Subject: Disinfection robot for our range

We supply cleaning and hygiene equipment to hospitals, schools and offices. Their staff now walk the rooms at night with hand foggers. We want a mobile robot that drives mapped routes by itself and sprays a dry, cold mist of water-based disinfectant, mostly hypochlorous water up to 200 ppm. We expect to take 1,000 a year.

It carries 16 litres and runs 4 hours on a charge, driving with the mist full on. Full output is at least 2.5 litres an hour, adjustable by hand on the machine. The mist leaves at least 1.1 m above the floor and should spread over a circle of 5 m. The operator must see from outside how much liquid is left.

It works indoors on hard floors at 0.25 m/s or more. Lanes are 750 mm wide and it must turn round in them. With a full tank it climbs 8 degree ramps and, driving forwards, crosses 10 mm sills. It must hold on a ramp when the power goes off, yet staff must be able to free it and push it away. It stops for people, furniture and stairs, and when it touches something. The emergency stop follows IEC 60947-5-1.

Staff must see over it, so it is no taller than 1,450 mm. Two people lift it into a van, so it weighs no more than 55 kg empty. Spills and leaks must not reach the electrics. Whatever holds liquid must open for cleaning without tools.

Our charging dock is already in use. It gives 29.4 V and up to 8 A through three sprung contacts on its centreline, 159 (plus), 136 (detect) and 113 mm (minus) above the floor. They have 10 mm of travel, on a block that stands 30 mm out of the dock. The robot may arrive 40 mm to one side.

We understand that you machine, cast, mould, form sheet and tube, and assemble boards, in house or through your usual suppliers.

---

**What the floor and the clock ask**

Full, the robot weighs about 62 kg: 45 empty, 16 of liquid in the tank and 1.4 in the atomizer's pool. An 8 degree ramp pulls back with 62 × 9.81 × sin 8° = 85 N, and rolling adds about 12 N. Four hours at full mist sets the battery. Turning in a 750 lane sets the plan: a square base of 500 sweeps 707 across its corners and leaves 21 a side. I take a round base of 500 that turns about its own centre. The bumper brings it to 514, and the key hanging at the back sweeps 550, which leaves 100 a side.

**Making the mist**

Boiling off 2.5 litres an hour takes 2.5 × 2.6 MJ / 3,600 s = 1.8 kW, which no battery here gives for four hours. Compressed-air nozzles need a compressor and wet what stands close. Ultrasonic atomizers give 0.8 litres an hour for 42 W, cold. Three give 2.4, so I need four, for 3.2. A knob switches one to four of them.

They sit under a shallow pool. A 6 W blower pushes air up a chimney into a hood over the pool, and the mist rises through a duct in the middle of the tank, a mast and a head with four arms. The mouths lie about 1,250 above the floor. The mast is a 66 mm square PVC extrusion, cut to length.

The tank stands above the pool and feeds it by gravity. Kept low in the base, 16 litres over the deck's area would be 91 deep, out of the 137 between the plates where electronics and suspension must go, and would need a pump. The price is a higher centre of mass. A float holds the pool at 28 mm by lifting a sprung poppet. By my estimate the dry float gives 1.4 N at the poppet and the open spring asks 1.2 N, so this goes on the test list.

**Energy**

The atomizers take 168 W, blower and fans 8, computer and sensors 22, lights 8, held-off brakes 5, driving about 10 and the rest 5: 226 W. Counting 90% of the rating as usable, four hours ask 226 × 4 / 0.9 = 1,004 Wh. I order a lithium pack with seven groups of cells in series, 25.9 V and 40 Ah, 1,036 Wh, which suits the dock's 29.4 V.

**Five contact points on an uneven floor**

Three castors carry the chassis and two drive wheels stand on the centreline. Fixed rigidly, the drive wheels would hang in the air at the foot of a ramp. With castors touching 158 ahead and 165 behind, the dip is 158 × 165 / 323 × sin 8° = 11.2 mm, and the crest asks the same upwards. I give 13 of droop and 12 of bump, ending on rubber.

A trailing arm would be simpler, but drive torque presses its wheel down one way and lifts it the other. I run each wheel's carrier on two upright 12 mm shafts in ball bushes. The wheel stands 42 mm outside the shafts, so at full bump the springs' 142 N put 142 × 42 / 2 / 40 = 75 N on a bush. Traction up the ramp adds about 100 N at right angles, and the bush is rated at 410 N.

Two springs of 2.3 N/mm press each wheel down with 87 N, and its own weight makes that 127 N. More would grip better. But on a 10 mm sill the drive wheels already take 346 of the empty robot's 441 N, and another 100 N would lift it off its castors.

The ramp asks 97 N × 0.0825 m / 2 = 4.0 N m a wheel. Bought hub motors give 5 N m, 10 at the peak, and turn at only 35 rpm for 0.3 m/s. A geared motor would have to fit, with its carrier, into the 95 mm between wheel and battery tray; a hub motor adds only its axle and lead to the carrier there. Spring-applied brakes in the hubs hold 5 N m where the ramp asks 3.5. The key's third position lifts them for pushing.

**Frame and skins**

The frame is three laser-cut steel plates. Six turned posts and the four suspension shafts join the lower two. Four short posts carry the top plate over a 48 mm gap through which the lidar looks out, low enough to see chair and bed legs. The posts and the cable sleeve shade narrow sectors. Brackets and rails are bent sheet, with clinch nuts where the sheet is too thin to tap. Wheel carriers are milled aluminium, since their bush bores need machining whatever the blank.

Covers, tank and sprayer body are injection-moulded ABS, and the basin and catch tray polypropylene. At 1,000 a year moulding puts bosses, seats and ribs into each piece, which formed sheet would need as added parts. It asks for even walls, mostly 2.5 to 3.5 mm here, and about a degree of draft, so the sprayer's body and tank taper.

**Liquid above electrics**

A catch tray lies under the whole sprayer. Its sump holds 3.6 litres against the pool's 1.4, and a float switch there sounds an alarm. It empties through a hose and a cock behind the rear service cover. If the alarm is ignored, a weir sends the rest through a second hose to the floor, past the electronics. Both hoses pass the plates in grommets.

Cables cross the lidar gap in one sleeve with an O-ring at each end. The sprayer's plugs hang in a dry shaft through the sump, with slack to lift the sprayer 200. Motor leads stand in loops for the wheels' travel.

**Building and opening it**

The bottom plate takes castors, posts, battery and wheel units, then the electronics tray, deck and top plate with its hand grips. Front shell, waist ring, rails, catch tray and skirt follow. The sprayer is built and leak-tested aside and lowered on four pins into rubber grommets. The rear shell closes the base, and the service cover snaps into it. The tank presses on by four pegs and pulls off by hand; hood, overflow pipe and gasket then lift out. The battery comes out from below.

**Against the brief**

- 16 litres: met. They stand about 157 deep, 24 under the tank's roof.
- Four hours: not shown even when new. 1,036 × 0.9 / 226 = 4.1 leaves 3%, and some of the loads are estimates, so the run time is to be tested. At 80% capacity it is 3.3, which misses. The pack must grow to at least 50 Ah, 25.9 × 50 × 0.8 × 0.9 / 226 = 4.1 hours, or more if the measured load asks it; room for it between the castors is still to be found.
- Output: adjustable in four steps. The discs are rated at 3.2 litres an hour, but some mist condenses on its way and runs back. 2.5 / 3.2 = 78% must leave the mouths, which is to be measured.
- Release height: met, 1,250 against 1,100. The 5 m circle and the mist's dryness: to be tested.
- Visible level: met to within 0.7 litres. The window is 146 long and shows from about 0.7 to 15.3 litres; one 23 shorter would hide all above 13. Past its ends the tank is empty or full to within 0.7 / 16 = 4%, and the filling opening tells which.
- Speed: met, 0.3 m/s against 0.25. Turning in a 750 lane: met, it sweeps 550.
- Ramp: torque and travel are met. Grip asks a friction of 97 / 254 = 0.38, and by estimate a little more at the foot, where the drooping springs press less; to be tested on wet floors. At the crest only 4 mm remain under the battery tray.
- Sill: to be tested. From rest the full robot's front castor asks about 168 N, more than the tyres grip at a friction of 0.6. It needs its run-up: 2.8 J of motion against 1.8 J of lift. In reverse it creeps, and I don't count on it.
- Holding: the brakes' torque is met, 5 N m against 3.5; the grip, 85 / 254 = 0.33, is to be tested with the ramp's.
- Freeing: the brakes need battery power to lift, so the electronics shut down early and leave a reserve. A failed pack still leaves them locked, which misses, and a full robot freed on the ramp pulls away with 85 N. A hand release that works without power, and brakes again when let go, has to be worked out.
- Mapped routes: lidar, cameras and computer are in the model, the navigation software isn't; it has to be worked out and tested.
- Stopping: lidar, cameras, eight downward sensors and a bumper; to be tested. The bumper covers only the front half, so it reverses at 0.1 m/s. A touch behind goes unfelt, which misses: a second bumper must go round the rear, with the key sunk behind it. Room for the sunk key and the second bumper's wiring have to be worked out. A table edge that meets skirt or tank goes unfelt too: they need touch sensing of their own, not yet designed. The stop button is at the rear; its panel hole follows IEC 60947-5-1, and the switch is to be ordered to that standard. By estimate a brake stop comes close to lifting the rear castors. The motors must slow it first, so stop button and bumper may cut their power only after a fixed time; the brakes must close at standstill, at once if it fails to slow, and at the latest with that cut. The longer stop must end within the 52 mm that the stair sensors look ahead of the front castor; this, and a power cut down a ramp, have to be worked out and tested.
- Height 1,285 of 1,450 and about 45 of 55 kg: met, the mass by estimate.
- Dock: met. The strips lie at its 159, 136 and 113. They are 120 wide, so 40 off centre still touches, and their curve takes 3.2 of the contacts' 10 travel. The bumper stands 7 proud, the dock's block 30.
- Spills and leaks: to be tested. Cleaning without tools: met. Tank and basin open by hand. The sump's cock lies behind the service cover, where screws would ask for a tool; four split pegs hold the cover instead, and a finger behind its top edge pulls it off. The drained sump then opens when the sprayer is lifted off its grommets by hand.
- Disinfectant: to be tested, above all on the 304 stainless valve spring.

One more weakness: empty, it starts to lean at about 187 N × 51 mm / 748 mm = 13 N on the tank's top, and then rests on the drive springs. It must be pushed and lifted by its base, never by tank or mast. For lifting, four acetal hand grips sit under the top plate's edge and leave 32 mm of the gap open for fingers and lidar. Without them the waist ring's 3 mm edge would press into each of four hands with 45 × 9.81 / 4 = 110 N. A stiff anti-roll bar must join the wheel carriers, at some cost in grip on uneven floors. What push at the head it then stands has to be worked out and tested.

**Not yet in the model below**

- Holding up release: steadier stance, gentler stops, rear bumper, touch sensing higher up, hand release of the brakes, larger pack, navigation software.

design.py (build123d, millimetres) builds the pieces and their assembly, and ends with product, the parts list, where each made piece names the folder of its shop programs. Its other words: bodies: what moves as one, the first standing still; joins: how the copies of a body hold; joints: a tree, each at 0 in the pose drawn; stops: copies that meet at the end of a range; followers: pushed along until they touch; rolls: how it runs on the floor; springs: their two ends; order: each copy with the way it comes from, and how far; show: about six seconds of the product at work; along: threaded on before the wire is fixed; carries: the load of its use; yearly: how many are made in a year; spec: the ratings, loads, sizes and flows of such a product; drives: what moves each axis; tools: tool points with their payload; harnesses: wires and cables with their ends, holds and runs, cut to length. Part 1 of 4:

FILE: design.py
"""Dry-mist disinfection robot: a round differential-drive chassis that carries a 16 litre ultrasonic sprayer. The front faces -Y."""
import math
from functools import cache

from build123d import *


# ---- Stock, walls and fasteners
WALL, THIN_WALL, DRAFT = 3, 2.5, 1
SLOPE = math.tan(math.radians(DRAFT))
SEAM = 0.3  # gap between neighbouring covers
PLATE_T, DECK_T, TRAY_T, BRACKET_T, SHEET_T, FLOOR_T = 4.76, 2.28, 2.28, 1.9, 1.52, 1.21  # stock gauges
BEND_R = 2
PCB_T = 1.6
PITCH = {3: 0.5, 4: 0.7, 5: 0.8, 6: 1, 8: 1.25}
CLEAR = {3: 3.4, 4: 4.5, 5: 5.5, 6: 6.6, 8: 8.4}
PILOT_D, BOSS_D = 2.3, 6.4  # for 2.9 tapping screws
CLINCH_HOLE, STANDOFF_HOLE = 5.4, 4.2  # for M4 and M3 clinch fasteners
SWITCH_HOLE = 22.3  # IEC 60947-5-1 panel hole

# ---- Base shells
SHELL_R, SHELL_Z0, SHELL_Z1 = 250, 35, 233
RIM_R, RIM_RISE, RIM_Z = 208, 2.5, SHELL_Z1 - 8
RING_H, RING_SEAT_R, RING_T, RING_GAP = 10, 246.5, 3.7, 3  # light rings; the gap at the rear in degrees
LOWER_RING_Z, UPPER_RING_Z = 80, 320
RING_LEAD_X, LEAD_D = 30, 5
CAMERA_Z, BEZEL_D = 198, 48
CAMERA_TURNS = (0, 90, -90)  # front, left, right
SHELL_SCREW_X, SHELL_SCREW_ZS = 210, (118, 200)
SHELL_BOSS_Y = 110
APRON_SCREW_Z = 60
APRON_BOSSES = [(-160, 171), (-68, 228), (68, 228), (160, 171)]  # x, and how far ahead of the centre each boss ends
SEAM_SCREW_Z, SEAM_SCREW_TURN = 47, 2.5  # one screw behind each side seam
WELL_D, WELL_BOSS_D = 8.6, 13.6  # screw recesses
STRIP_W, STRIP_H, STRIP_ZS = 120, 19, (159, 136, 113)  # charging strips: plus, detect, minus
STRIP_SEAT_R = 249.2
STUD_X, STUD_L, STUD_SLOT = 25, 16, (6.4, 4.4)
BUMPER_Z, BUMPER_H, BUMPER_T, BUMPER_ARC = 34, 9, 7, 176
BUMPER_LEAD_X, BUMPER_LEAD_Z = 130, 40
HATCH_W, HATCH_H, HATCH_Z, HATCH_LEDGE, HATCH_T = 224, 90, 147, 15, 2.5  # service cover
HATCH_PEGS = [(x, HATCH_Z + z) for x in (-103, 103) for z in (-36, 36)]
HATCH_CATCH_Y, HATCH_BORE, HATCH_NOTCH = 217, 4, (26, 11)  # the pegs catch behind the rear shell's bosses

# ---- Running gear
WHEEL_D, TYRE_W, TRACK = 165, 44, 380
AXLE_Z = WHEEL_D / 2
AXLE_D, AXLE_FLATS, AXLE_END_X, ELBOW_X, ELBOW_H = 16, 12, 122, 116, 18
HUB_D, STATOR_D, STATOR_W = 132, 112, 20
BRAKE_D, BRAKE_BULGE, BRAKE_DISC_T, BRAKE_GAP = 84, 10, 2, 0.3  # drawn released; 5 N m each, where 8 degrees with a full tank ask 3.5
BEARING_BORE, BEARING_D, BEARING_W = 17, 30, 7  # 6903
CASTOR_D, CASTOR_W, CASTOR_WHEEL_W, CASTOR_H, CASTOR_TRAIL = 75, 54, 18.5, 84, 22
CASTOR_PLATE, CASTOR_SEAT, CASTOR_RACE, CASTOR_PIN = (58, 80), 2, 5, 8
CASTOR_HOLES = [(x, y) for x in (-22, 22) for y in (-33, 33)]
CASTORS = [(0, -180), (110, 143), (-110, 143)]
DROOP, BUMP = 13, 12  # free travel to the rubber stops; foot and crest of an 8 degree ramp take 11.2
GUIDE_X, GUIDE_Y, GUIDE_D, GUIDE_PLAY = 148, 44, 12, 0.04
GUIDE_SPIGOT, GUIDE_SPIGOT_L, GUIDE_WASHER_T, TOMMY_D, TOMMY_Z = 9, 2, 3, 4, 113
BUSH_D, BUSH_L, BUSH_PITCH, BUSH_END_PLAY = 21, 30, 40, 0.6  # LM12UU
SPACER_D, SPACER_WALL = 20.637, 1.6
CLIP_GROOVE, CLIP_T, CLIP_SLOT, CLIP_EDGE = 22, 1, 1.1, 2  # DIN 472
BLOCK_W, BLOCK_LEG, CLAMP_GAP, CAP_SCREW_Y, CAP_THREAD = 31.75, 46, 0.5, 14.5, 13
BLOCK_H, BAR_H, TOWER_D, TOWER_HOLE = 76, 16, 25.4, 15
BUMP_STOP_D, STOP_BORE = 22, 11.2
DROOP_STOP_D, DROOP_STOP_H = 30, 4  # the block lands on the ring outside its bore's mouth, 327 mm2
SPRING_D, SPRING_WIRE, SPRING_COILS, SPRING_FREE = 32, 2.8, 11, 123  # 2.3 N/mm: 14 N each at full droop, 43 at ride height, 71 at full bump

# ---- Frame
PLATE_R, PLATE_Z = 240, CASTOR_H
PLATE_TOP = PLATE_Z + PLATE_T
POST_D, POST_L, POST_THREAD = 15.875, 137, 14
POSTS = [(s * x, y) for x, y in ((105, -190), (148, 105), (118, 188)) for s in (1, -1)]
GUIDES = [(s * GUIDE_X, y) for s in (1, -1) for y in (-GUIDE_Y, GUIDE_Y)]
DECK_R, DECK_Z = 236, PLATE_TOP + POST_L
DECK_TOP = DECK_Z + DECK_T
BLOCK_Z0 = PLATE_TOP + DROOP_STOP_H + DROOP
BLOCK_Z1, SPRING_Z, BUSH_Z = BLOCK_Z0 + BLOCK_H, BLOCK_Z0 + BAR_H, BLOCK_Z0 + CLIP_EDGE + CLIP_T
SPRING_L = DECK_Z - SPRING_Z
SLOT_POST_D, SLOT_POST_L = 19.05, 48
SLOT_POSTS = [(x, y) for x in (115, -115) for y in (-85, 85)]
TOP_R, TOP_Z = 244, DECK_TOP + SLOT_POST_L
TOP_TOP = TOP_Z + PLATE_T
HANDLE_SIZE, HANDLE_R, HANDLE_TURNS = (25, 90, 8), 227, (30, 150, 210, 330)  # hand grips under the top plate's edge
HANDLE_HOLES, HANDLE_SEAT = [(0, -30), (0, 30)], 3.5
SLEEVE_AT, SLEEVE_D, SLEEVE_SPIGOT, SLEEVE_BORE = (0, 150), 42, 38, 33
SLEEVE_CORD, SLEEVE_SEAT = 2, 1.6  # an O-ring on each shoulder, free and squeezed
BRACKET_X0, BRACKET_X1, BRACKET_FOOT_X, BRACKET_FOOT, BRACKET_KNEE_Z, BRACKET_TOP = 170, 218, 199, 21, 102, 209
BRACKET_SCREWS = [(177, SHELL_BOSS_Y + 13), (192, SHELL_BOSS_Y + 13)]
APRON_W, APRON_FOOT, APRON_FOOT_SCREW = 18, 22, 14
BATTERY_SIZE, BATTERY_Y, BATTERY_Z = (140, 190, 98), -15, 17  # seven staggered rows of eight upright 5 Ah 21700 cells, under the protection board
BATTERY_TOP = BATTERY_Z + BATTERY_SIZE[2]
BATTERY_SOCKET = (30, BATTERY_SIZE[1] / 2, 84)
WELL_W, WELL_L, WELL_FLANGE_X, WELL_END_H = 142, 191, 97, 60  # battery tray, inside
STRAP_W, STRAP_SCREW_X, PAD_T, PAD_SQUEEZE = 30, 88, 5, 1.6
PILLAR_L = 35
PILLARS = [(s * STRAP_SCREW_X, BATTERY_Y + y) for y in (-82, 82) for s in (1, -1)]
TRAY_Z = PLATE_TOP + PILLAR_L
TRAY_TOP = TRAY_Z + TRAY_T
TRAY_W, TRAY_Y0, TRAY_Y1 = 212, -178, 196
RAIL_X, RAIL_L, RAIL_TOP, RAIL_SHELF_X, RAIL_FOOT_X, RAIL_FOOT_L = 173, 298, 394, 120, 195, 220
RAIL_SCREWS = [(186, y) for y in (-95, 0, 95)]
GROMMET_HOLE, GROMMET_D, GROMMET_LIP = 14, 18, 2
PIPE_GROMMET, HOSE_GROMMET, LIDAR_GROMMET = (25, 19, 29), (16, 11.5, 19), (60, 54, 66)  # hole, bore and flange

# ---- Electrics of the chassis
BATTERY_VOLTS = 25.9
COMPUTER_SIZE, COMPUTER_Y = (126, 96, 36), -125
DRIVER_SIZE, DRIVER_Y = (130, 96, 31), 10
UNIT_EAR, UNIT_EAR_T = 12, 2
COMPUTER_SCREWS = [(s * (COMPUTER_SIZE[0] + UNIT_EAR) / 2, COMPUTER_Y + y) for s in (1, -1) for y in (-42, 42)]
DRIVER_SCREWS = [(s * (DRIVER_SIZE[0] + UNIT_EAR) / 2, DRIVER_Y + y) for s in (1, -1) for y in (-43, 43)]
USB_YS, PORT_Z = (-26, -2, 22), 20
MOTOR_SOCKET_X, MOTOR_SOCKET_Y, DRIVER_FEED_Y = 42, -DRIVER_Y, 32
BASE_BOARD_SIZE, BASE_BOARD_Y, STANDOFF_L = (204, 104), 140, 10
BASE_BOARD_HOLES = [(x, y) for x in (-80, 0, 80) for y in (-47, 47)]
LIDAR_Y, LIDAR_Z, LIDAR_W, LIDAR_BASE_H, LIDAR_D, LIDAR_H, LIDAR_HOLES = -140, 198, 56, 26, 55, 72, 42
LIDAR_BRACKET_SCREWS = [(x, y) for x in (-47, 47) for y in (-20, 20)]
CAMERA_BACK_R, CAMERA_D, CAMERA_L, CAMERA_SCREW_X = 224, 42, 23, 14
CAMERA_BRACKET_W, CAMERA_BRACKET_SCREWS = 42, [(-12, -211), (12, -211)]
GLASS_T = 2
SPEAKER_AT, SPEAKER_W, SPEAKER_HOLES = (128, -128), 52, 42
WIFI_AT, WIFI_SIZE, WIFI_SCREW_Y = (-134, -128), (40, 52, 18), 31
CLIFF_R, CLIFF_TURNS, CLIFF_SIZE, CLIFF_SCREWS = 229, (23.5, -23.5, 160, -160), (16, 12, 9), [(-12, 0), (12, 0)]  # 52 ahead of the front castor, 50 behind the rear ones; a stop takes 30
WHEEL_CLIFFS = [(x, y) for y in (-97, 97) for x in (202, -202)]  # ahead of and behind each drive wheel, at its tread's outer edge
TIE_MOUNT_W, TIE_MOUNT_H, BRACKET_TIE_X, BRACKET_TIE_Z = 12.5, 4, 187, 135

# ---- Waist ring and skirt
WAIST_Z0, WAIST_FLANGE_R, WAIST_CUP_R, WAIST_CUP_TURNS = 275, 226, 235, (0, 60, 120, 180, 240, 300)
WAIST_HOLE = 5.1  # for M4, with room for the moulded ring's shrinkage
SKIRT_Z0, SKIRT_ROUND_Z, SKIRT_Z1, SKIRT_R = UPPER_RING_Z + RING_H, 340, 444, 247
SKIRT_GAP, SKIRT_WALL = 0.8, 3.5  # the wall as measured level
LEDGE_Z, LEDGE_W, LEDGE_FLARE = 412, 256, 12
SKIRT_SCREW_Y, SKIRT_SCREW_Z, SKIRT_PORT = 140, 382, (16, 8)
STOP_Z, GUARD_D, GUARD_BORE, GUARD_L, STOP_PANEL_Y = 378, 57, 48, 21, 209
STOP_DEPTH, STOP_ENTRY_Z, STOP_POLES = 27, -23.5, (5, -5)  # the short contact block passes behind the catch tray
KEY_Z, KEY_PANEL_Y, KEY_HALO = 300, 248.5, (26, 21, 1.5)  # the lit ring: diameter, bore and depth
KEY_ENTRY_Z, KEY_BLOCKS = -37, (-10, 0, 10)  # contact, lamp, contact
KEY_BOW_W, KEY_T, KEY_EYE_D, KEY_EYE_Z, KEY_RING_R, KEY_RING_WIRE = 20, 2, 4, 16, 10, 1.2
SWITCH_PANEL_T = 2.5

# ---- Sprayer body and tank
BODY_W, BODY_L, BODY_R = 334, 352, 16
BODY_Z0, TANK_Z0, TANK_Z1, CROWN_R = 400, 541, 748, 32
TANK_WALL, TANK_SKIRT, BOND_GAP = 3.5, 2, 0.5  # the bottom is bonded into the skirt, against a shoulder
STEP_H, STEP_PLAY, STEP_LEAD_IN = 15, 0.5, 1.5  # the rim that locates the tank
STEP_INSET = TANK_SKIRT + BOND_GAP + THIN_WALL + STEP_PLAY
BODY_TOP = TANK_Z0 + 10
PEGS = [(x, y) for x in (142, -142) for y in (-100, 70)]  # they latch the tank down, and only the right way round
PANEL_W, PANEL_H, PANEL_T, PANEL_BORDER, KNOB_Z, KNOB_D, KNOB_H = 130, 88, 2, 1.5, 482, 40, 17
POT_WALL, POT_SHAFT, POT_FLAT, POT_SHAFT_L = 2, 6, 4.5, 20  # 6 mm D shaft
WINDOW_W, WINDOW_H, WINDOW_Z = 17, 146, 638.5  # from the tank's bed up to its crown
GRILLE_W, GRILLE_H, GRILLE_Z, GRILLE_T, GRILLE_SEAT, GRILLE_LEDGE = 140, 92, 464, 2, 1.5, 4
GRILLE_OPENING, HOOK_DEPTH = (GRILLE_W - 2 * GRILLE_LEDGE, GRILLE_H - 2 * GRILLE_LEDGE), 7
LOUVRE_W, LOUVRE_H, LOUVRE_PITCH, LOUVRE_ROWS, LOUVRE_COLUMN = 36, 4, 7.5, 11, 43
GRILLE_NOTCH, GRILLE_TAB = 19, 12  # finger recess, and the sunk pull tab in it
FILTER_T, FILTER_R, FILTER_NOTCH = 8, 3, 3
RECESS_W, RECESS_Y0, RECESS_Z = 266, -134, 744.5
GRIP_Y, GRIP_Z = 143, 700  # finger recess under the covers' rear edge
FILL_X, FILL_SIZE, LID_LIP = 94, (52, 170), 8  # filling and cleaning openings
RIB_PITCH, RIB_GROOVE, RIB_BORDER_Y = 14, (2, 0.6), 134
COLLAR_W, COLLAR_TOP_W, COLLAR_R, COLLAR_Z1 = 110, 80, 32, 775
MAST_W, MAST_R, MAST_WALL, MAST_Z1 = 66, 22, 2, 1194
MAST_Z0 = COLLAR_Z1 - 40
SLIP, RIB_D, RIB_BITE, CEMENT_GAP = 0.2, 2, 0.25, 0.15  # push fits slip in, and crush ribs grip
HEAD_R, HEAD_TIP_LEAN, ARM_ROOT_W, ARM_TIP_W, ARM_BLEND_R, HEAD_TURN = 175, 8, 46, 40, 16, 45
HEAD_UNDERSIDE = [(41, 0), (60, 23), (HEAD_R, 56)]  # radius, height above the mast
HEAD_TOP = [(44, 62), (HEAD_R - HEAD_TIP_LEAN, 91)]
HEAD_SPIGOT_L = 35

# ---- Inside the sprayer
DOWELS = [(x, y) for x in (143, -143) for y in (-135, 135)]
DOWEL_D, DOWEL_BEAD, DOWEL_L, DOWEL_COLLAR_D, DOWEL_COLLAR_H, DOWEL_THREAD = 10, 10.4, 18, 18, 5, 10
FLOOR_Z = RAIL_TOP + GROMMET_LIP + DOWEL_COLLAR_H
FLOOR_TOP = FLOOR_Z + FLOOR_T
FLOOR_LEAD_AT, FLOOR_DRAINS = (28, -106), [(-60, 0), (60, 0)]
LEG_D = 17
BASIN_W, BASIN_L, BASIN_R, BASIN_Z, BASIN_FLANGE = 220, 250, 20, 480, (240, 298)
POOL_Z, BASIN_TOP = BASIN_Z + THIN_WALL, BODY_TOP + THIN_WALL
BASIN_SCREWS = [(x, y) for x in (-80, 80) for y in (-142, 142)]
GASKET_FOOT, GASKET_W, GASKET_H, GASKET_LIP, GASKET_BEAD = 2.5, 9, 4, 0.8, 2.2  # a bead on a soft lip, which 3 N bend down
TANK_FLOOR_Z = TANK_Z0 + STEP_H + 1
TANK_BED_Z = TANK_FLOOR_Z + WALL
DISCS = [(x, y) for x in (24, -24) for y in (-24, 24)]
DISC_D, TRANSDUCER_D, TRANSDUCER_H, TRANSDUCER_SCREWS = 23, 36, 25, [(0, -13), (0, 13)]
ORING_BORE, ORING_CORD, ORING_ROOT, ORING_GROOVE, ORING_Z = 32, 2.5, 32.2, 3.3, 21  # radial, squeezed 18%: no screw carries its force
CUP_BORE, CUP_H = 36.2, 12
INSERT_D, INSERT_L, INSERT_BOSS_D = 5, 8, 9
FAN_X, FAN_W, FAN_T, FAN_HOLES = 63, 40, 10, 32
FANS = [(FAN_X, 0), (-FAN_X, 0)]
SINK_W, SINK_L, SINK_T, FIN_H, SINK_PORT = 164, 100, 4, 21, 16
FINS = [(-FAN_HOLES / 2, 6), (-6.9, 1.6), (0, 1.6), (6.9, 1.6), (FAN_HOLES / 2, 6)]  # over each fan: offset and thickness
SINK_SCREWS = [(38, 0), (-38, 0), (0, 40), (0, -40)]
SINK_Z = BASIN_Z - TRANSDUCER_H - 0.5
THERMOSTAT_SCREWS = [(-12, 0), (12, 0)]
HOOD_R, HOOD_EAVE_Z, HOOD_NECK_R, HOOD_NECK_Z, HOOD_Z1, HOOD_DOOR = 62, 551, 27.5, 584, 600, (44, 56)
DOME_R, DUCT_R, DUCT_Z0 = 60, 29, 589
BLOWER_AT, BLOWER_D, BLOWER_W, BLOWER_NECK, BLOWER_NECK_H, BLOWER_EAR_X = (-20, 83, 441.5), 75, 30, 34, 46, 43
CHIMNEY_AT = (BLOWER_AT[0] + (BLOWER_D - BLOWER_NECK) / 2, BLOWER_AT[1] + BLOWER_W / 2)
CHIMNEY_Z1, BAFFLE_H = 544, 9  # the pool stands at 510, and rises 16 there on a ramp
DRAIN_AT, OVERFLOW_Z = (-93, 58), CHIMNEY_Z1 - 10
STANDPIPE_D, STANDPIPE_WALL, STANDPIPE_Z = 16, 2, POOL_Z - 8  # the overflow, in the clear air outside the hood; pulled out, it drains the basin into the catch tray
SPOUT_D, SPOUT_BORE, SPOUT_Z = 12, 9, 459
PIPE_D, PIPE_WALL, PIPE_L, PIPE_Z = 20, 1.5, 80, 390
UNDER_BOSS_H = 9
BLOWER_BRACKET_SCREWS = [(-26, -14), (26, -14)]
SPRAYER_BOARD_SIZE, SPRAYER_BOARD_Y = (120, 60), -88
SPRAYER_BOARD_HOLES = [(x, y) for x in (-55, 55) for y in (-25, 25)]
LEVEL_AT = (-88, -80)
VALVE_AT, PIVOT_Z, PIN_D, PIN_L = (85, -85), 534, 4, 18
PIVOT_Y = VALVE_AT[1] + 15
FLOAT_ARM_W, FLOAT_TAIL, FLOAT_REACH, FLOAT_SIZE = 12, 18, 105, (34, 80, 31)
POPPET_Z, STEM_D, POPPET_FOOT, POPPET_LIFT, SEAL_D = TANK_FLOOR_Z - 8.5, 4, (12, 1.5), 2.5, 17  # the foot stays inside the tank's rim, so that a tank set down stays shut
VALVE_SPRING_D, VALVE_SPRING_WIRE, VALVE_SPRING_COILS, VALVE_SPRING_FREE = 9, 0.5, 4, 10.2  # 0.7 N shut, 1.2 N open; the dry float gives 1.4
SEAT_D, SEAT_H = 11, 0.6
STRAINER_D, STRAINER_BORE, STRAINER_H, STRAINER_POST = 32, 30, 20, (3, 8)
VALVE_SPRING_L = TANK_FLOOR_Z - POPPET_Z - POPPET_FOOT[1]

# ---- Catch tray and drain
CATCH_W, CATCH_L, CATCH_R, CATCH_RIM_T, CATCH_RIM_Z = 344, 362, 27, 1.8, 402  # its rim stands round the sprayer's drip edge
SHELF_Z, KERB_Z = RAIL_TOP + THIN_WALL, FLOOR_Z - 0.5
SUMP_W, SUMP_L, SUMP_R, SUMP_Y, SUMP_Z, SUMP_FULL_Z = 234, 296, 16, -22, 316, 384  # 3.6 litres; the basin's pool is 1.4
SUMP_BED_Z = SUMP_Z + THIN_WALL
LEAD_WELL, LEAD_WELL_Y = (130, 70), -108  # a dry shaft through the sump, for the sprayer's plugs
LEAK_AT = (55, 85)
OUTLETS = [(-100, 58), (100, 58)]  # drain; relief of the full sump
SPIGOT_D, SPIGOT_BORE, SPIGOT_L, WEIR_D = 9, 6, 18, 48
HOSE_D, HOSE_BORE, HOSE_BEND_R, HOSE_KNEE_Z, HOSE_X, RELIEF_END_Z = 12, 8, 27, 205, 122, 50
CLAMP_W, CLAMP_T, CLAMP_SET = 7, 0.6, 5
COCK_AT, COCK_D, COCK_L, COCK_PLUG_D, HOSE_LOOP = (-20, 206, PLATE_TOP + 14), 18, 28, 12, (75, 150)  # the loop lets the cock out of the service hatch by 230
HOSE_CLIP_AT, HOSE_CLIP_SEAT = (22, COCK_AT[1]), 3

# ---- Features
CUT, KEEP = Mode.SUBTRACT, Mode.INTERSECT
CENTRE = [(0, 0)]
FRONT, SIDE = Plane.XZ, Plane.YZ  # seen from the front (x, z; depth toward -Y) and from the left (y, z; depth toward +X)
REAR = Plane((0, 0, 0), (-1, 0, 0), (0, 1, 0))
FAR = 600


def square(pitch, at=(0, 0)):
    return [(at[0] + i * pitch / 2, at[1] + j * pitch / 2) for i in (-1, 1) for j in (-1, 1)]


def shifted(spots, x=0, y=0):
    return [(u + x, v + y) for u, v in spots]


def swung(spots, angles):
    return [tuple(Vector(*spot).rotate(Axis.Z, a))[:2] for a in angles for spot in spots]


def rod(d, z0, z1, at=CENTRE, on=Plane.XY, mode=Mode.ADD, draft=0):
    """Round bosses or holes, d across at z0; with draft they narrow toward z1."""
    radii = [d / 2, d / 2 - abs(z1 - z0) * math.tan(math.radians(draft))][::1 if z1 > z0 else -1]
    with Locations(*[on.location * Pos(x, y, (z0 + z1) / 2) for x, y in at]):
        if draft:
            Cone(*radii, abs(z1 - z0), mode=mode)
        else:
            Cylinder(d / 2, abs(z1 - z0), mode=mode)


def oblong(w, l, r=0):
    with BuildSketch() as sketch:
        if r:
            RectangleRounded(w, l, r)
        else:
            Rectangle(w, l)
    return sketch.sketch


def pad(w, l, z0, z1, at=CENTRE, on=Plane.XY, mode=Mode.ADD, r=0, draft=0):
    """Rectangular pads or pockets, w by l at z0; with draft they narrow toward z1."""
    places = [on.location * Pos(x, y) for x, y in at]
    if not draft:
        extrude([(p * Pos(0, 0, min(z0, z1)) * oblong(w, l, r)).face() for p in places], abs(z1 - z0), dir=on.z_dir, mode=mode)
        return
    lean = abs(z1 - z0) * math.tan(math.radians(draft))
    for p in places:
        loft([p * Pos(0, 0, z0) * oblong(w, l, r), p * Pos(0, 0, z1) * oblong(w - 2 * lean, l - 2 * lean, r and r - lean)], ruled=True, mode=mode)


def outline(points):
    """A polygon; a third number rounds that corner."""
    with BuildSketch() as sketch:
        Polygon(*[p[:2] for p in points], align=None)
        for p in points:
            if len(p) > 2:
                fillet(sketch.vertices().sort_by_distance((*p[:2], 0))[0], p[2])
    return sketch.sketch


def prism(points, z0, z1, on=Plane.XY, mode=Mode.ADD):
    extrude(on.offset(z0) * outline(points), z1 - z0, dir=on.z_dir, mode=mode)


def turned(points, arc=360, mode=Mode.ADD):
    """A profile (radius, z) revolved about Z; part of a turn is centred on the front."""
    start = -90 - arc / 2 if arc < 360 else 45
    revolve(Rot(0, 0, start) * (Plane.XZ * outline(points)), Axis.Z, arc, mode=mode)


def bent(path, t):
    """The section of a sheet with square bends: path is one face, and the metal lies to its left."""
    ways = [(Vector(*b) - Vector(*a)).normalized() for a, b in zip(path, path[1:])]
    near, far = [], []
    for point, before, after in zip(path, [None, *ways], [*ways, None]):
        left = sum((Vector(-w.Y, w.X) for w in (before, after) if w is not None), Vector())
        radii = [(), ()]
        if before is not None and after is not None:
            radii = [(BEND_R + t,), (BEND_R,)][::1 if before.cross(after).Z > 0 else -1]
        near.append((*point, *radii[0]))
        far.append((point[0] + t * left.X, point[1] + t * left.Y, *radii[1]))
    return near + far[::-1]


def hexagon(flats, z0, z1, mode=Mode.ADD):
    prism(swung([(flats / math.sqrt(3), 0)], range(0, 360, 60)), z0, z1, mode=mode)


def threads(d, z0, z1, at=CENTRE, on=Plane.XY, male=False, pitch=None):
    return [{"male": male, "d": d, "pitch": pitch or PITCH[d], "from": list(on.from_local_coords((x, y, z0))), "to": list(on.from_local_coords((x, y, z1)))} for x, y in at]


def tap(holes):
    for hole in holes:
        way = Vector(hole["to"]) - Vector(hole["from"])
        rod(hole["d"], 0, way.length, on=Plane(tuple(hole["from"]), z_dir=way), mode=CUT)


def tap_drill_depth(d, length):
    return length + 3 * PITCH[d]


def tap_blind(holes):
    """Blind tapped holes, each with its lead-in and the tap drill's run-out."""
    tap(holes)
    for hole in holes:
        d, way = hole["d"], Vector(hole["to"]) - Vector(hole["from"])
        mouth = Plane(tuple(hole["from"]), z_dir=way)
        rod(d - hole["pitch"], 0, tap_drill_depth(d, way.length), on=mouth, mode=CUT)
        rod(d + 0.6, 0, 1, on=mouth, mode=CUT, draft=45)


def wall_plane(z, side):
    """The sprayer's front (-1) or rear (1) face at height z, looking outward."""
    return Plane((0, side * (BODY_L / 2 - (z - BODY_Z0) * SLOPE), z), (-side, 0, 0), (0, side, SLOPE))


def ahead(x, r):
    """The point of a circle about the axis that lies at x, on the front half."""
    return x, -math.sqrt(r ** 2 - x ** 2)


# ---- Hole patterns
CASTOR_SCREWS = [spot for at in CASTORS for spot in shifted(swung(CASTOR_HOLES, [90]), *at)]
BRACKET_FOOT_SCREWS = [(i * x, j * y) for i in (1, -1) for j in (1, -1) for x, y in BRACKET_SCREWS]
APRON_FOOT_SCREWS = [(x, APRON_FOOT_SCREW - y) for x, y in APRON_BOSSES]
STRAP_SCREWS = [(s * STRAP_SCREW_X, BATTERY_Y) for s in (1, -1)]
WELL_SCREWS = [(s * STRAP_SCREW_X, BATTERY_Y + y) for s in (1, -1) for y in (-55, 55)]
SPEAKER_SCREWS = square(SPEAKER_HOLES, SPEAKER_AT)
WIFI_SCREWS = shifted([(0, -WIFI_SCREW_Y), (0, WIFI_SCREW_Y)], *WIFI_AT)
CLIFF_FOOT_SCREWS = swung(shifted(CLIFF_SCREWS, y=-CLIFF_R), CLIFF_TURNS) + [spot for at in WHEEL_CLIFFS for spot in shifted(CLIFF_SCREWS, *at)]
RELIEF_FOOT = [(HOSE_X, OUTLETS[1][1])]
DECK_SCREWS = swung(CAMERA_BRACKET_SCREWS, CAMERA_TURNS) + shifted(LIDAR_BRACKET_SCREWS, y=LIDAR_Y)
APRON_NUT = [(0, APRON_SCREW_Z - PLATE_Z)]
CAMERA_BRACKET_NUTS = shifted(CAMERA_BRACKET_SCREWS, y=CAMERA_BACK_R)
CAMERA_SCREWS = [(-CAMERA_SCREW_X, 0), (CAMERA_SCREW_X, 0)]
SHELL_SCREWS = [(s * SHELL_SCREW_X, z) for s in (1, -1) for z in SHELL_SCREW_ZS]
SEAM_PLANES = [Plane(Rot(0, 0, a) * Pos(SHELL_R, 0, SEAM_SCREW_Z) * SIDE.location) for a in (SEAM_SCREW_TURN, 180 - SEAM_SCREW_TURN)]
REAR_SEAM_PLANES = [Plane(Rot(0, 0, 180) * plane.location) for plane in SEAM_PLANES]
WAIST_SCREWS = swung([(WAIST_CUP_R, 0)], WAIST_CUP_TURNS)
RAIL_FOOT_SCREWS = swung(RAIL_SCREWS, (0, 180))
HANDLE_SCREWS = swung(shifted(HANDLE_HOLES, HANDLE_R), HANDLE_TURNS)
SKIRT_SCREWS = [(s * SKIRT_SCREW_Y, SKIRT_SCREW_Z) for s in (1, -1)]
BLOWER_SCREWS = [(-BLOWER_EAR_X, 0), (BLOWER_EAR_X, 0)]
DISC_SCREWS = [spot for at in DISCS for spot in shifted(TRANSDUCER_SCREWS, *at)]
CAP_SCREWS = [(0, -CAP_SCREW_Y), (0, CAP_SCREW_Y)]
LEG_Z = CLAMP_GAP - AXLE_D / 2
PANEL_PLANE, WINDOW_PLANE, GRILLE_PLANE = wall_plane(KNOB_Z, -1), wall_plane(WINDOW_Z, -1), wall_plane(GRILLE_Z, 1)
STOP_PLANE = Plane((0, STOP_PANEL_Y, STOP_Z), (-1, 0, 0), (0, 1, SLOPE))
THERMOSTAT_THREADS = threads(3, 0, -SINK_T, THERMOSTAT_SCREWS)
FAN_THREADS = threads(3, -SINK_T - FIN_H, 8 - SINK_T - FIN_H, [spot for at in FANS for spot in square(FAN_HOLES, at)])
TAPPED = {
    "Bottom plate": threads(4, PLATE_T, 0, CASTOR_SCREWS + BRACKET_FOOT_SCREWS + APRON_FOOT_SCREWS + STRAP_SCREWS + WELL_SCREWS + PILLARS + [HOSE_CLIP_AT])
    + threads(3, PLATE_T, 0, SPEAKER_SCREWS + WIFI_SCREWS + CLIFF_FOOT_SCREWS),
    "Top plate": threads(4, PLATE_T, 0, WAIST_SCREWS + RAIL_FOOT_SCREWS + HANDLE_SCREWS),
    "Frame post": threads(6, 0, POST_THREAD) + threads(6, POST_L, POST_L - POST_THREAD),
    "Guide": threads(6, -GUIDE_SPIGOT_L, POST_THREAD - GUIDE_SPIGOT_L) + threads(6, POST_L + GUIDE_SPIGOT_L, POST_L + GUIDE_SPIGOT_L - POST_THREAD),
    "Slot post": threads(6, 0, POST_THREAD) + threads(6, SLOT_POST_L, SLOT_POST_L - POST_THREAD),
    "Dowel": threads(5, DOWEL_COLLAR_H, DOWEL_COLLAR_H - DOWEL_THREAD),
    "Wheel block": threads(5, LEG_Z, LEG_Z + CAP_THREAD, CAP_SCREWS),
    "Heat sink": THERMOSTAT_THREADS + FAN_THREADS,
}
REAMED = {name: [{"d": GUIDE_SPIGOT, "from": [x, y, t], "to": [x, y, 0]} for x, y in GUIDES] for name, t in (("Bottom plate", PLATE_T), ("Deck", DECK_T))}


# ---- Base shells and what they carry
def rim_form(inset):
    """What lies under the rim's shallow cone, which runs out in two planes at the seam so that it has draft there."""
    run_out = 12
    section = [(RIM_R - 20, RIM_Z), (SHELL_R + 10, RIM_Z)] + [(r, SHELL_Z1 - inset + (SHELL_R - r) * RIM_RISE / (SHELL_R - RIM_R)) for r in (SHELL_R + 10, RIM_R - 20)]
    with BuildPart() as form:
        turned(section, 180 - 2 * run_out)
        prism(section, -60, 0, FRONT.rotated((0, 0, -run_out)))
        prism(section, 0, 60, FRONT.rotated((0, 0, run_out - 180)))
        turned([(RIM_R, RIM_Z), (SHELL_R - inset, RIM_Z), (SHELL_R - inset, FAR), (RIM_R, FAR)], 180, KEEP)
        fillet([e for e in form.edges() if e.center().Z > RIM_Z + 1 and e.center().Y < -1 and math.hypot(e.center().X, e.center().Y) > SHELL_R - inset - 0.1], 4 - inset)
    return form.part


def half_shell():
    """Half of the drum, with its top rim, the light ring's groove and the side cameras' notches."""
    inner, back = SHELL_R - WALL, RING_SEAT_R - WALL
    z0, z1, lean = LOWER_RING_Z, LOWER_RING_Z + RING_H, 0.3
    add(rim_form(0))
    add(rim_form(WALL), mode=CUT)
    turned([(inner, SHELL_Z0), (SHELL_R, SHELL_Z0), (SHELL_R, z0 - lean), (RING_SEAT_R, z0), (RING_SEAT_R, z1), (SHELL_R, z1 + lean),
            (SHELL_R, RIM_Z), (inner, RIM_Z), (inner, z1 + WALL + 1), (back, z1 + WALL - 1), (back, z0 - WALL + 1), (inner, z0 - WALL - 1)], 180)
    pad(FAR, SEAM, 0, FAR, mode=CUT)
    rod(BEZEL_D + 2 * SEAM, -FAR, FAR, [(0, CAMERA_Z)], SIDE, CUT)
    rod(RING_H - 2, RIM_R, FAR, [(-RING_LEAD_X, LOWER_RING_Z + RING_H / 2)], FRONT, CUT)  # for the light ring's lead


def screw_wells(wells):
    """Sunk screw seats (x, z, end of the boss), along the mould's pull."""
    with BuildPart() as bosses:
        for x, z, y in wells:
            rod(WELL_BOSS_D, y, SHELL_R, [(x, z)], FRONT, draft=-DRAFT)
        rod(2 * SHELL_R - WALL, 0, FAR, mode=KEEP)
    add(bosses.part)
    for x, z, y in wells:
        rod(WELL_D, y + WALL, SHELL_R, [(x, z)], FRONT, CUT, -DRAFT)
        rod(CLEAR[4], y, y + WALL, [(x, z)], FRONT, CUT)


def patch(w, h, z, r0, r1, corner):
    """A rounded rectangle, as seen from the front, of the drum between two radii."""
    with BuildPart() as piece:
        turned([(r0, z - h), (r1, z - h), (r1, z + h), (r0, z + h)], 120)
        pad(w, h, 0, FAR, [(0, z)], FRONT, KEEP, corner)
    return piece.part


def hatch_recess(grow, r0, r1):
    """The service cover's outline and the finger notch above it."""
    w, h = HATCH_NOTCH
    return [patch(HATCH_W + 2 * grow, HATCH_H + 2 * grow, HATCH_Z, r0, r1, 6 + grow), patch(w + 2 * grow, 2 * (h + grow), HATCH_Z + HATCH_H / 2, r0, r1, 5 + grow)]


def hatch_pocket(grow):
    """Lets a finger behind the service cover's top edge; its back is closed."""
    return patch(HATCH_NOTCH[0] + 2 * grow, 15.5 + 2 * grow, HATCH_Z + HATCH_H / 2 + 3.25, SHELL_R - HATCH_T - 5 - grow, SHELL_R - HATCH_T + 1, 5 + grow)


def make_front_shell(seams=SEAM_PLANES):
    with BuildPart() as tabs:  # they reach under the rear shell for the seam screws
        pad(10, 11, -52, 18, [(s * (SHELL_R - WALL), SEAM_SCREW_Z) for s in (1, -1)], REAR, draft=DRAFT)
        rod(2 * (SHELL_R - WALL), 0, FAR, on=Plane.XY.rotated((0, 0, 90)), mode=KEEP)
    with BuildPart() as shell:
        half_shell()
        add(tabs.part)
        for plane in seams:
            rod(PILOT_D, -3 * WALL, 0, on=plane, mode=CUT)
        screw_wells([(x, z, SHELL_BOSS_Y) for x, z in SHELL_SCREWS] + [(x, APRON_SCREW_Z, y) for x, y in APRON_BOSSES])
        rod(BEZEL_D + 2 * SEAM, RIM_R, FAR, [(0, CAMERA_Z)], FRONT, CUT)
        z0, z1 = min(STRIP_ZS) - STRIP_H / 2 - SEAM, max(STRIP_ZS) + STRIP_H / 2 + SEAM
        turned([(STRIP_SEAT_R, z0), (SHELL_R + 1, z0), (SHELL_R + 1, z1), (STRIP_SEAT_R, z1)], STRIP_ARC + 0.3, CUT)
        pad(*STUD_SLOT, RIM_R, FAR, [(s * STUD_X, z) for s in (1, -1) for z in STRIP_ZS], FRONT, CUT, 2)
        rod(LEAD_D + 1, RIM_R, FAR, [(BUMPER_LEAD_X, BUMPER_LEAD_Z)], FRONT, CUT)
    return shell.part


def make_rear_shell(seams=REAR_SEAM_PLANES):
    seat_r = SHELL_R - HATCH_T
    with BuildPart() as shell:
        half_shell()
        screw_wells([(x, z, SHELL_BOSS_Y) for x, z in SHELL_SCREWS])
        add(hatch_recess(THIN_WALL, seat_r - THIN_WALL, seat_r + 1))  # ledge for the service cover
        add(hatch_pocket(THIN_WALL))
        rod(2 * HATCH_BORE, HATCH_CATCH_Y, HATCH_CATCH_Y + 10, HATCH_PEGS, FRONT, draft=-DRAFT)
        add(hatch_recess(SEAM, seat_r, SHELL_R + 10), mode=CUT)
        add(hatch_pocket(0), mode=CUT)
        pad(HATCH_W - 2 * HATCH_LEDGE - 6, HATCH_H - HATCH_LEDGE, RIM_R, FAR, [(0, HATCH_Z)], FRONT, CUT, 8)
        rod(HATCH_BORE, RIM_R, SHELL_R, HATCH_PEGS, FRONT, CUT)
        for plane in seams:
            rod(CLEAR[3], -3 * WALL, 0, on=plane, mode=CUT)
    return shell.part


def make_service_cover():
    """Snaps into the rear shell by four split pegs, whose beads slope both ways, so that a finger pulls it off."""
    crest = HATCH_CATCH_Y - 0.4
    with BuildPart() as cover:
        rod(HATCH_BORE - 0.3, crest - 0.4, SHELL_R, HATCH_PEGS, FRONT, draft=-0.5)
        rod(HATCH_BORE + 0.6, crest, crest - 2.1, HATCH_PEGS, FRONT, draft=30)
        rod(HATCH_BORE + 0.6, crest, crest + 0.5, HATCH_PEGS, FRONT, draft=45)
        pad(1.2, 6, crest - 3, HATCH_CATCH_Y + 7, HATCH_PEGS, FRONT, CUT)
        rod(2 * SHELL_R - HATCH_T, 0, FAR, mode=KEEP)
        add(patch(HATCH_W, HATCH_H, HATCH_Z, SHELL_R - HATCH_T, SHELL_R, 6))
    return cover.part


STRIP_ARC = 2 * math.degrees(math.asin(STRIP_W / 2 / SHELL_R))
STUD_TURN = math.degrees(math.asin(STUD_X / (SHELL_R - 6)))
STUD_PLANES = [Plane(Rot(0, 0, s * STUD_TURN) * Pos(0, -STRIP_SEAT_R - FLOOR_T) * Rot(-90, 0, 0)) for s in (-1, 1)]


def make_charging_strip():
    with BuildPart() as strip:
        turned([(STRIP_SEAT_R, -STRIP_H / 2), (STRIP_SEAT_R + FLOOR_T, -STRIP_H / 2), (STRIP_SEAT_R + FLOOR_T, STRIP_H / 2), (STRIP_SEAT_R, STRIP_H / 2)], STRIP_ARC)
        for plane in STUD_PLANES:
            rod(4, -1, WALL, on=plane, mode=CUT)
    return strip.part


BEZEL_Z0, BEZEL_Z1 = CAMERA_L - 7, CAMERA_L + GLASS_T + 2


def make_camera_bezel():
    with BuildPart() as bezel:
        turned([(CAMERA_D / 2 + 0.2, BEZEL_Z0), (BEZEL_D / 2, BEZEL_Z0), (BEZEL_D / 2 - 0.2, BEZEL_Z1, 1), (CAMERA_D / 2 - 1, BEZEL_Z1),
                (CAMERA_D / 2 - 2, CAMERA_L + GLASS_T), (CAMERA_D / 2 + 0.05, CAMERA_L + GLASS_T)])
    return bezel.part


def make_camera_glass():
    with BuildPart() as glass:
        rod(CAMERA_D - 0.4, 0, GLASS_T)
    return glass.part


# ---- Waist ring and skirt
WAIST_STEP_Z, WAIST_Z1 = UPPER_RING_Z - WALL, SKIRT_Z0 - 2 * SEAM


def make_waist_ring():
    lean = (UPPER_RING_Z - WAIST_Z0) * SLOPE
    with BuildPart() as ring:
        turned([(SHELL_R - WALL, WAIST_Z0), (SHELL_R, WAIST_Z0), (SHELL_R - lean, UPPER_RING_Z), (RING_SEAT_R, UPPER_RING_Z), (RING_SEAT_R - 0.15, WAIST_Z1),
                (RING_SEAT_R - 2.2, WAIST_Z1), (RING_SEAT_R - THIN_WALL, UPPER_RING_Z), (WAIST_FLANGE_R, UPPER_RING_Z), (WAIST_FLANGE_R, WAIST_STEP_Z),
                (SHELL_R - WALL - lean, WAIST_STEP_Z)])
        rod(WELL_BOSS_D, TOP_TOP, UPPER_RING_Z - 1, WAIST_SCREWS, draft=-DRAFT)
        rod(WELL_D, TOP_TOP + WALL, UPPER_RING_Z + 1, WAIST_SCREWS, mode=CUT, draft=-DRAFT)
        rod(WAIST_HOLE, TOP_TOP, TOP_TOP + WALL, WAIST_SCREWS, mode=CUT)
        rod(32, KEY_PANEL_Y, FAR, [(0, KEY_Z)], REAR, CUT)  # flat seat of the key switch
        prism([(-17, WAIST_Z0), (17, WAIST_Z0), (18, WAIST_STEP_Z + 1), (-18, WAIST_STEP_Z + 1)], KEY_PANEL_Y - THIN_WALL, KEY_PANEL_Y - 1, REAR)
        rod(SWITCH_HOLE, RIM_R, FAR, [(0, KEY_Z)], REAR, CUT)
        pad(4, 3.2, RIM_R, FAR, [(11, KEY_Z)], REAR, CUT)  # notch for its lug
        pad(LEAD_D + 2, 12, UPPER_RING_Z + 1, WAIST_Z1 + 1, [(RING_LEAD_X, RING_SEAT_R - WALL)], mode=CUT, draft=-3)
    return ring.part


def skirt_loft(inset):
    """The blend from the round waist to the square sprayer, less the ledges at front and rear."""
    grow = SKIRT_GAP + SKIRT_WALL - inset
    x, y, r = BODY_W / 2 - BODY_R, BODY_L / 2 - BODY_R, BODY_R + grow
    quarter = [(x + r, y), (x + r / math.sqrt(2), y + r / math.sqrt(2)), (x, y + r)]
    half = [*quarter, (0, y + r), *[(-u, v) for u, v in quarter[::-1]], (-x - r, 0)]
    top = [Vector(s * u, s * v) for s in (1, -1) for u, v in half]
    foot = [p.normalized() * (SKIRT_R - inset) for p in top]
    arcs = [Edge.make_three_point_arc(foot[k], foot[k + 1], foot[(k + 2) % 16]) for k in range(0, 16, 2)]
    sides = [Edge.make_line(top[k], top[(k + 2) % 16]) if k % 4 else Edge.make_three_point_arc(*top[k:k + 3]) for k in range(0, 16, 2)]
    arcs, sides = [Pos(0, 0, SKIRT_ROUND_Z) * e for e in arcs], [Pos(0, 0, SKIRT_Z1) * e for e in sides]
    with BuildPart() as blend:
        add(Solid(Shell([Face(Wire(arcs)), Face(Wire(sides)), *map(Face.make_surface_from_curves, arcs, sides)])))
        sink = inset * WALL / SKIRT_WALL
        w = LEDGE_W / 2 + sink
        prism([(-w, LEDGE_Z - sink, 6 + sink), (w, LEDGE_Z - sink, 6 + sink), (w + LEDGE_FLARE, SKIRT_Z1 + 1), (-w - LEDGE_FLARE, SKIRT_Z1 + 1)], -FAR, FAR, FRONT, CUT)
    return blend.part

def skirt_ports(x0, x1, mode):
    with BuildSketch() as ports:
        with Locations(*SKIRT_SCREWS):
            SlotOverall(*SKIRT_PORT)
    extrude(SIDE.offset(x0) * ports.sketch, x1 - x0, mode=mode)


def make_skirt():
    r, top = GUARD_BORE / 2 + THIN_WALL, SKIRT_Z1 - STOP_Z
    with BuildPart() as room:
        add(skirt_loft(SKIRT_WALL))
        pad(THIN_WALL - 0.1, 18, SKIRT_SCREW_Z - 8, SKIRT_Z1, swung([(RAIL_X + THIN_WALL / 2 + 0.1, y) for y, z in SKIRT_SCREWS], (0, 180)), mode=CUT, draft=-0.6)  # tabs on the rails
        prism([(0.3 - r, -r - 0.5, r - 1), (r - 0.3, -r - 0.5, r - 1), (r + 0.8, top), (-r - 0.8, top)], -SWITCH_PANEL_T, FAR, STOP_PLANE, CUT)
    with BuildPart() as skirt:
        add(skirt_loft(0))
        rod(GUARD_D, -2, GUARD_L, on=STOP_PLANE, draft=1.6)  # guard round the stop button
        add(room.part, mode=CUT)
        turned([(RING_SEAT_R + SEAM, SKIRT_Z0), (SHELL_R, SKIRT_Z0), (SHELL_R - 0.2, SKIRT_ROUND_Z - 4, 6), (SKIRT_R, SKIRT_ROUND_Z),
                (SKIRT_R - SKIRT_WALL, SKIRT_ROUND_Z), (RING_SEAT_R + 0.2, SKIRT_ROUND_Z - 5)])
        pad(BODY_W + 2 * SKIRT_GAP + 0.4, BODY_L + 2 * SKIRT_GAP + 0.4, BODY_Z0, SKIRT_Z1 + 1, mode=CUT, r=BODY_R + 1, draft=-0.6)
        rod(GUARD_BORE, 0, GUARD_L + 10, on=STOP_PLANE, mode=CUT, draft=-1.6)
        rod(SWITCH_HOLE, -SWITCH_PANEL_T, 0, on=STOP_PLANE, mode=CUT)
        skirt_ports(RAIL_X + THIN_WALL, SHELL_R, CUT)
        skirt_ports(-SHELL_R, -RAIL_X - THIN_WALL, CUT)
        rod(CLEAR[4], -SHELL_R, SHELL_R, SKIRT_SCREWS, SIDE, CUT)
    return skirt.part


# ---- Sprayer body, tank, mast and head
def casing_size(z, inset):
    """Width, length and corner radius of the sprayer's outline at height z."""
    less = inset + (z - BODY_Z0) * SLOPE
    return BODY_W - 2 * less, BODY_L - 2 * less, BODY_R - inset


def casing(inset, z0, z1, crowned=False):
    """The tapering box that body and tank share."""
    w, l, r = casing_size(z0, inset)
    with BuildPart() as box:
        pad(w, l, z0, z1, draft=DRAFT)
        if crowned:
            fillet(box.edges().filter_by(Axis.X).group_by(Axis.Z)[-1], CROWN_R - inset)
        rising = [e for e in box.edges() if abs(e.center().X) > w / 4 and e.center().Z > z0 + 0.1 and (crowned or e.center().Z < z1 - 0.1)]
        fillet(rising, r)
    return box.part


def make_sprayer_body():
    *well, well_r = casing_size(BODY_TOP, STEP_INSET + THIN_WALL)
    with BuildPart() as body:
        add(casing(STEP_INSET, TANK_Z0, TANK_Z0 + STEP_H))
        chamfer(body.edges().group_by(Axis.Z)[-1], STEP_LEAD_IN)
        add(casing(0, BODY_Z0, TANK_Z0))
        add(casing(WALL, BODY_Z0 - 1, TANK_Z0 - WALL), mode=CUT)
        add(casing(STEP_INSET + THIN_WALL, TANK_Z0 - WALL - 1, BODY_TOP - WALL), mode=CUT)
        pad(*well, BODY_TOP, TANK_Z0 + STEP_H, mode=CUT, r=well_r, draft=-DRAFT)
        rod(GROMMET_D + 2, BODY_TOP - WALL, BODY_TOP - BRACKET_T, PEGS, mode=CUT)
        rod(GROMMET_HOLE, BODY_TOP - WALL, BODY_TOP, PEGS, mode=CUT)
        rod(LEG_D, FLOOR_TOP, BODY_TOP - 1, DOWELS, draft=-DRAFT)  # hollow legs carry the tank down to the dowels
        rod(LEG_D - 2 * THIN_WALL, FLOOR_TOP + WALL, BODY_TOP + 1, DOWELS, mode=CUT, draft=-DRAFT)
        rod(CLEAR[5], FLOOR_TOP, FLOOR_TOP + WALL, DOWELS, mode=CUT)
        pad(BASIN_W + 1, BASIN_L + 1, TANK_Z0, BODY_TOP, mode=CUT, r=BASIN_R)
        rod(BOSS_D, BODY_TOP - 9, BODY_TOP - 1, BASIN_SCREWS, draft=-DRAFT)
        rod(PILOT_D, BODY_TOP - 9, BODY_TOP, BASIN_SCREWS, mode=CUT)
        w, low, high = PANEL_W / 2 + PANEL_BORDER + 2, -PANEL_H / 2 - PANEL_BORDER - 2, TANK_Z0 - KNOB_Z - 2
        prism([(-w, low), (w, low), (w + 2, high), (-w - 2, high)], -PANEL_T - POT_WALL, -1, PANEL_PLANE)  # backs the panel's recess
        pad(PANEL_W + 2 * PANEL_BORDER, PANEL_H + 2 * PANEL_BORDER, -PANEL_T, 1, on=PANEL_PLANE, mode=CUT, r=4 + PANEL_BORDER)
        rod(7.3, -10, 0, on=PANEL_PLANE, mode=CUT)  # potentiometer: M7 bush and locating tab
        rod(3, -10, 0, [(7.8, 0)], PANEL_PLANE, CUT)
        pad(GRILLE_W + 2 * SEAM, GRILLE_H + 2 * SEAM, -GRILLE_SEAT, 1, on=GRILLE_PLANE, mode=CUT, r=5)
        x, low, high = GRILLE_OPENING[0] / 2, -34, TANK_Z0 - GRILLE_Z - 2
        for s in (1, -1):  # ribs that the grille's clips hook behind
            prism([(s * (x + u), v) for u, v in ((-0.2, low), (1.3, low), (2.4, high), (-1.3, high))], -HOOK_DEPTH, -2, GRILLE_PLANE)
        pad(*GRILLE_OPENING, -HOOK_DEPTH, 0, on=GRILLE_PLANE, mode=CUT, r=3)
    return body.part


def make_knob_panel():
    with BuildPart() as panel:
        pad(PANEL_W, PANEL_H, 0, PANEL_T, r=4)
        rod(20, 0, PANEL_T, mode=CUT)
    return panel.part


def make_knob():
    roof = KNOB_H - 2
    with BuildPart() as knob:
        turned([(KNOB_D / 2 - 2, 0), (KNOB_D / 2, 0), (KNOB_D / 2 - 0.6, KNOB_H, 3), (0, KNOB_H), (0, roof), (KNOB_D / 2 - 2.5, roof, 1)])
        rod(8, KNOB_H, KNOB_H - 0.4, mode=CUT, draft=75)  # dimple and pointer
        pad(1.2, 8, KNOB_H - 0.5, KNOB_H, [(0, KNOB_D / 2 - 8.5)], mode=CUT, r=0.5)
        rod(9.4, roof - 9, roof, draft=-DRAFT)
        with BuildSketch(Plane.XY.offset(roof - 3), mode=Mode.PRIVATE) as bore:
            Circle((POT_SHAFT + SLIP) / 2)
            with Locations((0, POT_FLAT + SLIP / 2)):
                Rectangle(2 * POT_SHAFT, POT_SHAFT, mode=CUT)
        extrude(bore.sketch, 3, mode=CUT)
        extrude(bore.sketch, 6, dir=(0, 0, -1), taper=-0.6, mode=CUT)
        ribs = swung([(0, (POT_SHAFT + 1 - RIB_BITE) / 2)], (120, 240)) + [(0, POT_FLAT + (1 - POT_SHAFT - RIB_BITE) / 2)]
        rod(1, roof, roof - 8, ribs)
    return knob.part


HOOK_X, HOOK_W, HOOK_YS = GRILLE_W / 2 - GRILLE_LEDGE - 0.1, 10, (-24, 24)
HOOK_Z = GRILLE_SEAT - HOOK_DEPTH - 0.1
HOOK_CREST_Z = HOOK_Z - 0.5  # the barbs slope both ways, so that a finger pulls the grille off


def make_air_grille():
    rows = [(k - (LOUVRE_ROWS - 1) / 2) * LOUVRE_PITCH for k in range(LOUVRE_ROWS)]
    with BuildPart() as grille:
        pad(GRILLE_W, GRILLE_H, 0, GRILLE_T, r=5)
        pad(LOUVRE_W, LOUVRE_H, 0, GRILLE_T, [(c * LOUVRE_COLUMN, y) for c in (-1, 0, 1) for y in (rows if c else rows[:-3])], mode=CUT, r=1.5)
        pad(LOUVRE_W, 2 * GRILLE_NOTCH, 0, GRILLE_T, [(0, GRILLE_H / 2)], mode=CUT, r=3)
        pad(LOUVRE_W + 2 * GRILLE_T, GRILLE_TAB + GRILLE_T, -1.6, 0, [(0, (GRILLE_H + GRILLE_TAB - GRILLE_T) / 2 - GRILLE_NOTCH)], r=1.5)
        for s in (1, -1):  # clips, each under a window
            pad(1.6, HOOK_W, 0, GRILLE_T, [(s * (HOOK_X + 0.8), y) for y in HOOK_YS], mode=CUT)
            for y in HOOK_YS:
                hook = [(0, 0), (0.06, HOOK_Z), (0.5, HOOK_CREST_Z), (-0.2, HOOK_CREST_Z - 2), (-0.85, HOOK_CREST_Z - 2), (-1.1, 0)]
                prism([(s * (HOOK_X + u), v) for u, v in hook], y - HOOK_W / 2, y + HOOK_W / 2, FRONT)
    return grille.part


def make_air_filter():
    """Open-cell foam that takes droplets and dust out of the intake air."""
    with BuildPart() as foam:  # bonded to the grille's back, and rinsed with it
        pad(*GRILLE_OPENING, 0, FILTER_T, r=FILTER_R)
        pad(FILTER_NOTCH, HOOK_W, 0, FILTER_T, [(s * HOOK_X, y) for s in (1, -1) for y in HOOK_YS], mode=CUT)
    return foam.part


def tank_form(inset, z0):
    """The tank's outside, or a surface inset from it, with the covers' recess and the finger recess."""
    with BuildPart() as form:
        add(casing(inset, z0, TANK_Z1 - inset, crowned=True))
        for y, z, r in ((RECESS_Y0, RECESS_Z, 10), (GRIP_Y, GRIP_Z, 3)):
            pad(RECESS_W + 2 * inset, FAR, TANK_Z1 + 1, z - inset, [(0, y - inset + FAR / 2)], mode=CUT, r=r + inset, draft=DRAFT)
    return form.part


SOCKET_W = MAST_W + 2 * THIN_WALL
FILL_OPENINGS = [(FILL_X, 0), (-FILL_X, 0)]


def make_tank():
    with BuildPart() as tank:
        add(tank_form(0, TANK_Z0))
        add(tank_form(TANK_WALL, TANK_Z0 - 1), mode=CUT)
        add(casing(TANK_SKIRT, TANK_Z0 - 1, TANK_BED_Z), mode=CUT)
        pad(*FILL_SIZE, RECESS_Z - TANK_WALL, RECESS_Z, FILL_OPENINGS, mode=CUT, r=12)
        pad(SOCKET_W + 0.8, SOCKET_W + 0.8, RECESS_Z - TANK_WALL, RECESS_Z, mode=CUT, r=MAST_R + THIN_WALL)
        with BuildSketch(WINDOW_PLANE):
            SlotOverall(WINDOW_H, WINDOW_W, rotation=90)
        extrude(amount=2 * WALL, both=True, mode=CUT)
    return tank.part


def make_level_window():
    with BuildPart() as window:
        for grow, z0, z1, mode in ((8, -TANK_WALL - 1.5, -TANK_WALL, Mode.ADD), (-SEAM, -TANK_WALL, 0, Mode.ADD), (-4, -TANK_WALL - 1.5, -1.8, CUT)):
            with BuildSketch(Plane.XY.offset(z0)):
                SlotOverall(WINDOW_H + grow, WINDOW_W + grow, rotation=90)
            extrude(amount=z1 - z0, taper=DRAFT, mode=mode)
    return window.part


COVER_TOP = RECESS_Z + WALL
CURL_Y, CURL_R, CURL_END_Z = GRIP_Y + 3, 20, 733


def cover_form(inset, x0, x1):
    """What lies under the covers' top face, or under their underside; both curl down over the finger recess."""
    r = CURL_R - inset
    with BuildPart() as form:
        prism([(-FAR, GRIP_Z), (CURL_Y + r, GRIP_Z), (CURL_Y + r, COVER_TOP - inset, r), (-FAR, COVER_TOP - inset)], x0, x1, SIDE)
    return form.part


def top_half(side):
    """One half of the dark, ribbed top; a lip under it lies in the tank's opening."""
    with BuildPart() as grooves:
        with Locations(Location((0, 0, COVER_TOP), (0, 0, 45))):
            with GridLocations(0, RIB_PITCH, 1, 27):
                Box(FAR, RIB_GROOVE[0], 2 * RIB_GROOVE[1])
        pad(RECESS_W - 12, -2 * RECESS_Y0 - 12, RECESS_Z, TANK_Z1 + 1, mode=KEEP)
        pad(BODY_W, RIB_GROOVE[0], COVER_TOP - RIB_GROOVE[1], TANK_Z1, [(0, RIB_BORDER_Y)])
    with BuildPart() as half:
        add(cover_form(0, *sorted((side * SEAM, side * BODY_W))))
        add(cover_form(WALL, -FAR, FAR), mode=CUT)
        pad(RECESS_W - 1.4, FAR, CURL_END_Z, TANK_Z1, [(0, RECESS_Y0 + SEAM + FAR / 2)], mode=KEEP, r=10, draft=DRAFT)
        pad(COLLAR_W + 1, COLLAR_W + 1, GRIP_Z, TANK_Z1, mode=CUT, r=COLLAR_R)
        add(grooves.part, mode=CUT)
        pad(FILL_SIZE[0] - 0.6, FILL_SIZE[1] - 0.6, RECESS_Z, RECESS_Z - LID_LIP, [(side * FILL_X, 0)], r=12, draft=DRAFT)
        pad(FILL_SIZE[0] - 4, FILL_SIZE[1] - 4, RECESS_Z, RECESS_Z - LID_LIP, [(side * FILL_X, 0)], mode=CUT, r=10.3, draft=-DRAFT)
    return half.part


def make_lid():
    return top_half(1)


def make_top_cover():
    return top_half(-1)


def collar_form(inset):
    foot_z = COVER_TOP + 5
    with BuildPart() as form:
        rows = [(RECESS_Z, COLLAR_W, COLLAR_R), (foot_z - inset / 3, COLLAR_W - 0.6, COLLAR_R), (COLLAR_Z1 - inset, COLLAR_TOP_W + inset, MAST_R + 5)]
        loft([Pos(0, 0, z) * oblong(w - 2 * inset, w - 2 * inset, r - inset) for z, w, r in rows], ruled=True)
    return form.part


DUCT_Z1, DUCT_LAP = MAST_Z0 - THIN_WALL, 8
DUCT_TOP_R = DUCT_R - (DUCT_Z1 - DUCT_Z0) * SLOPE


def rib_spots(width):
    """Two crush ribs on each flat of a square."""
    return swung([(width / 2, -8), (width / 2, 8)], range(0, 360, 90))
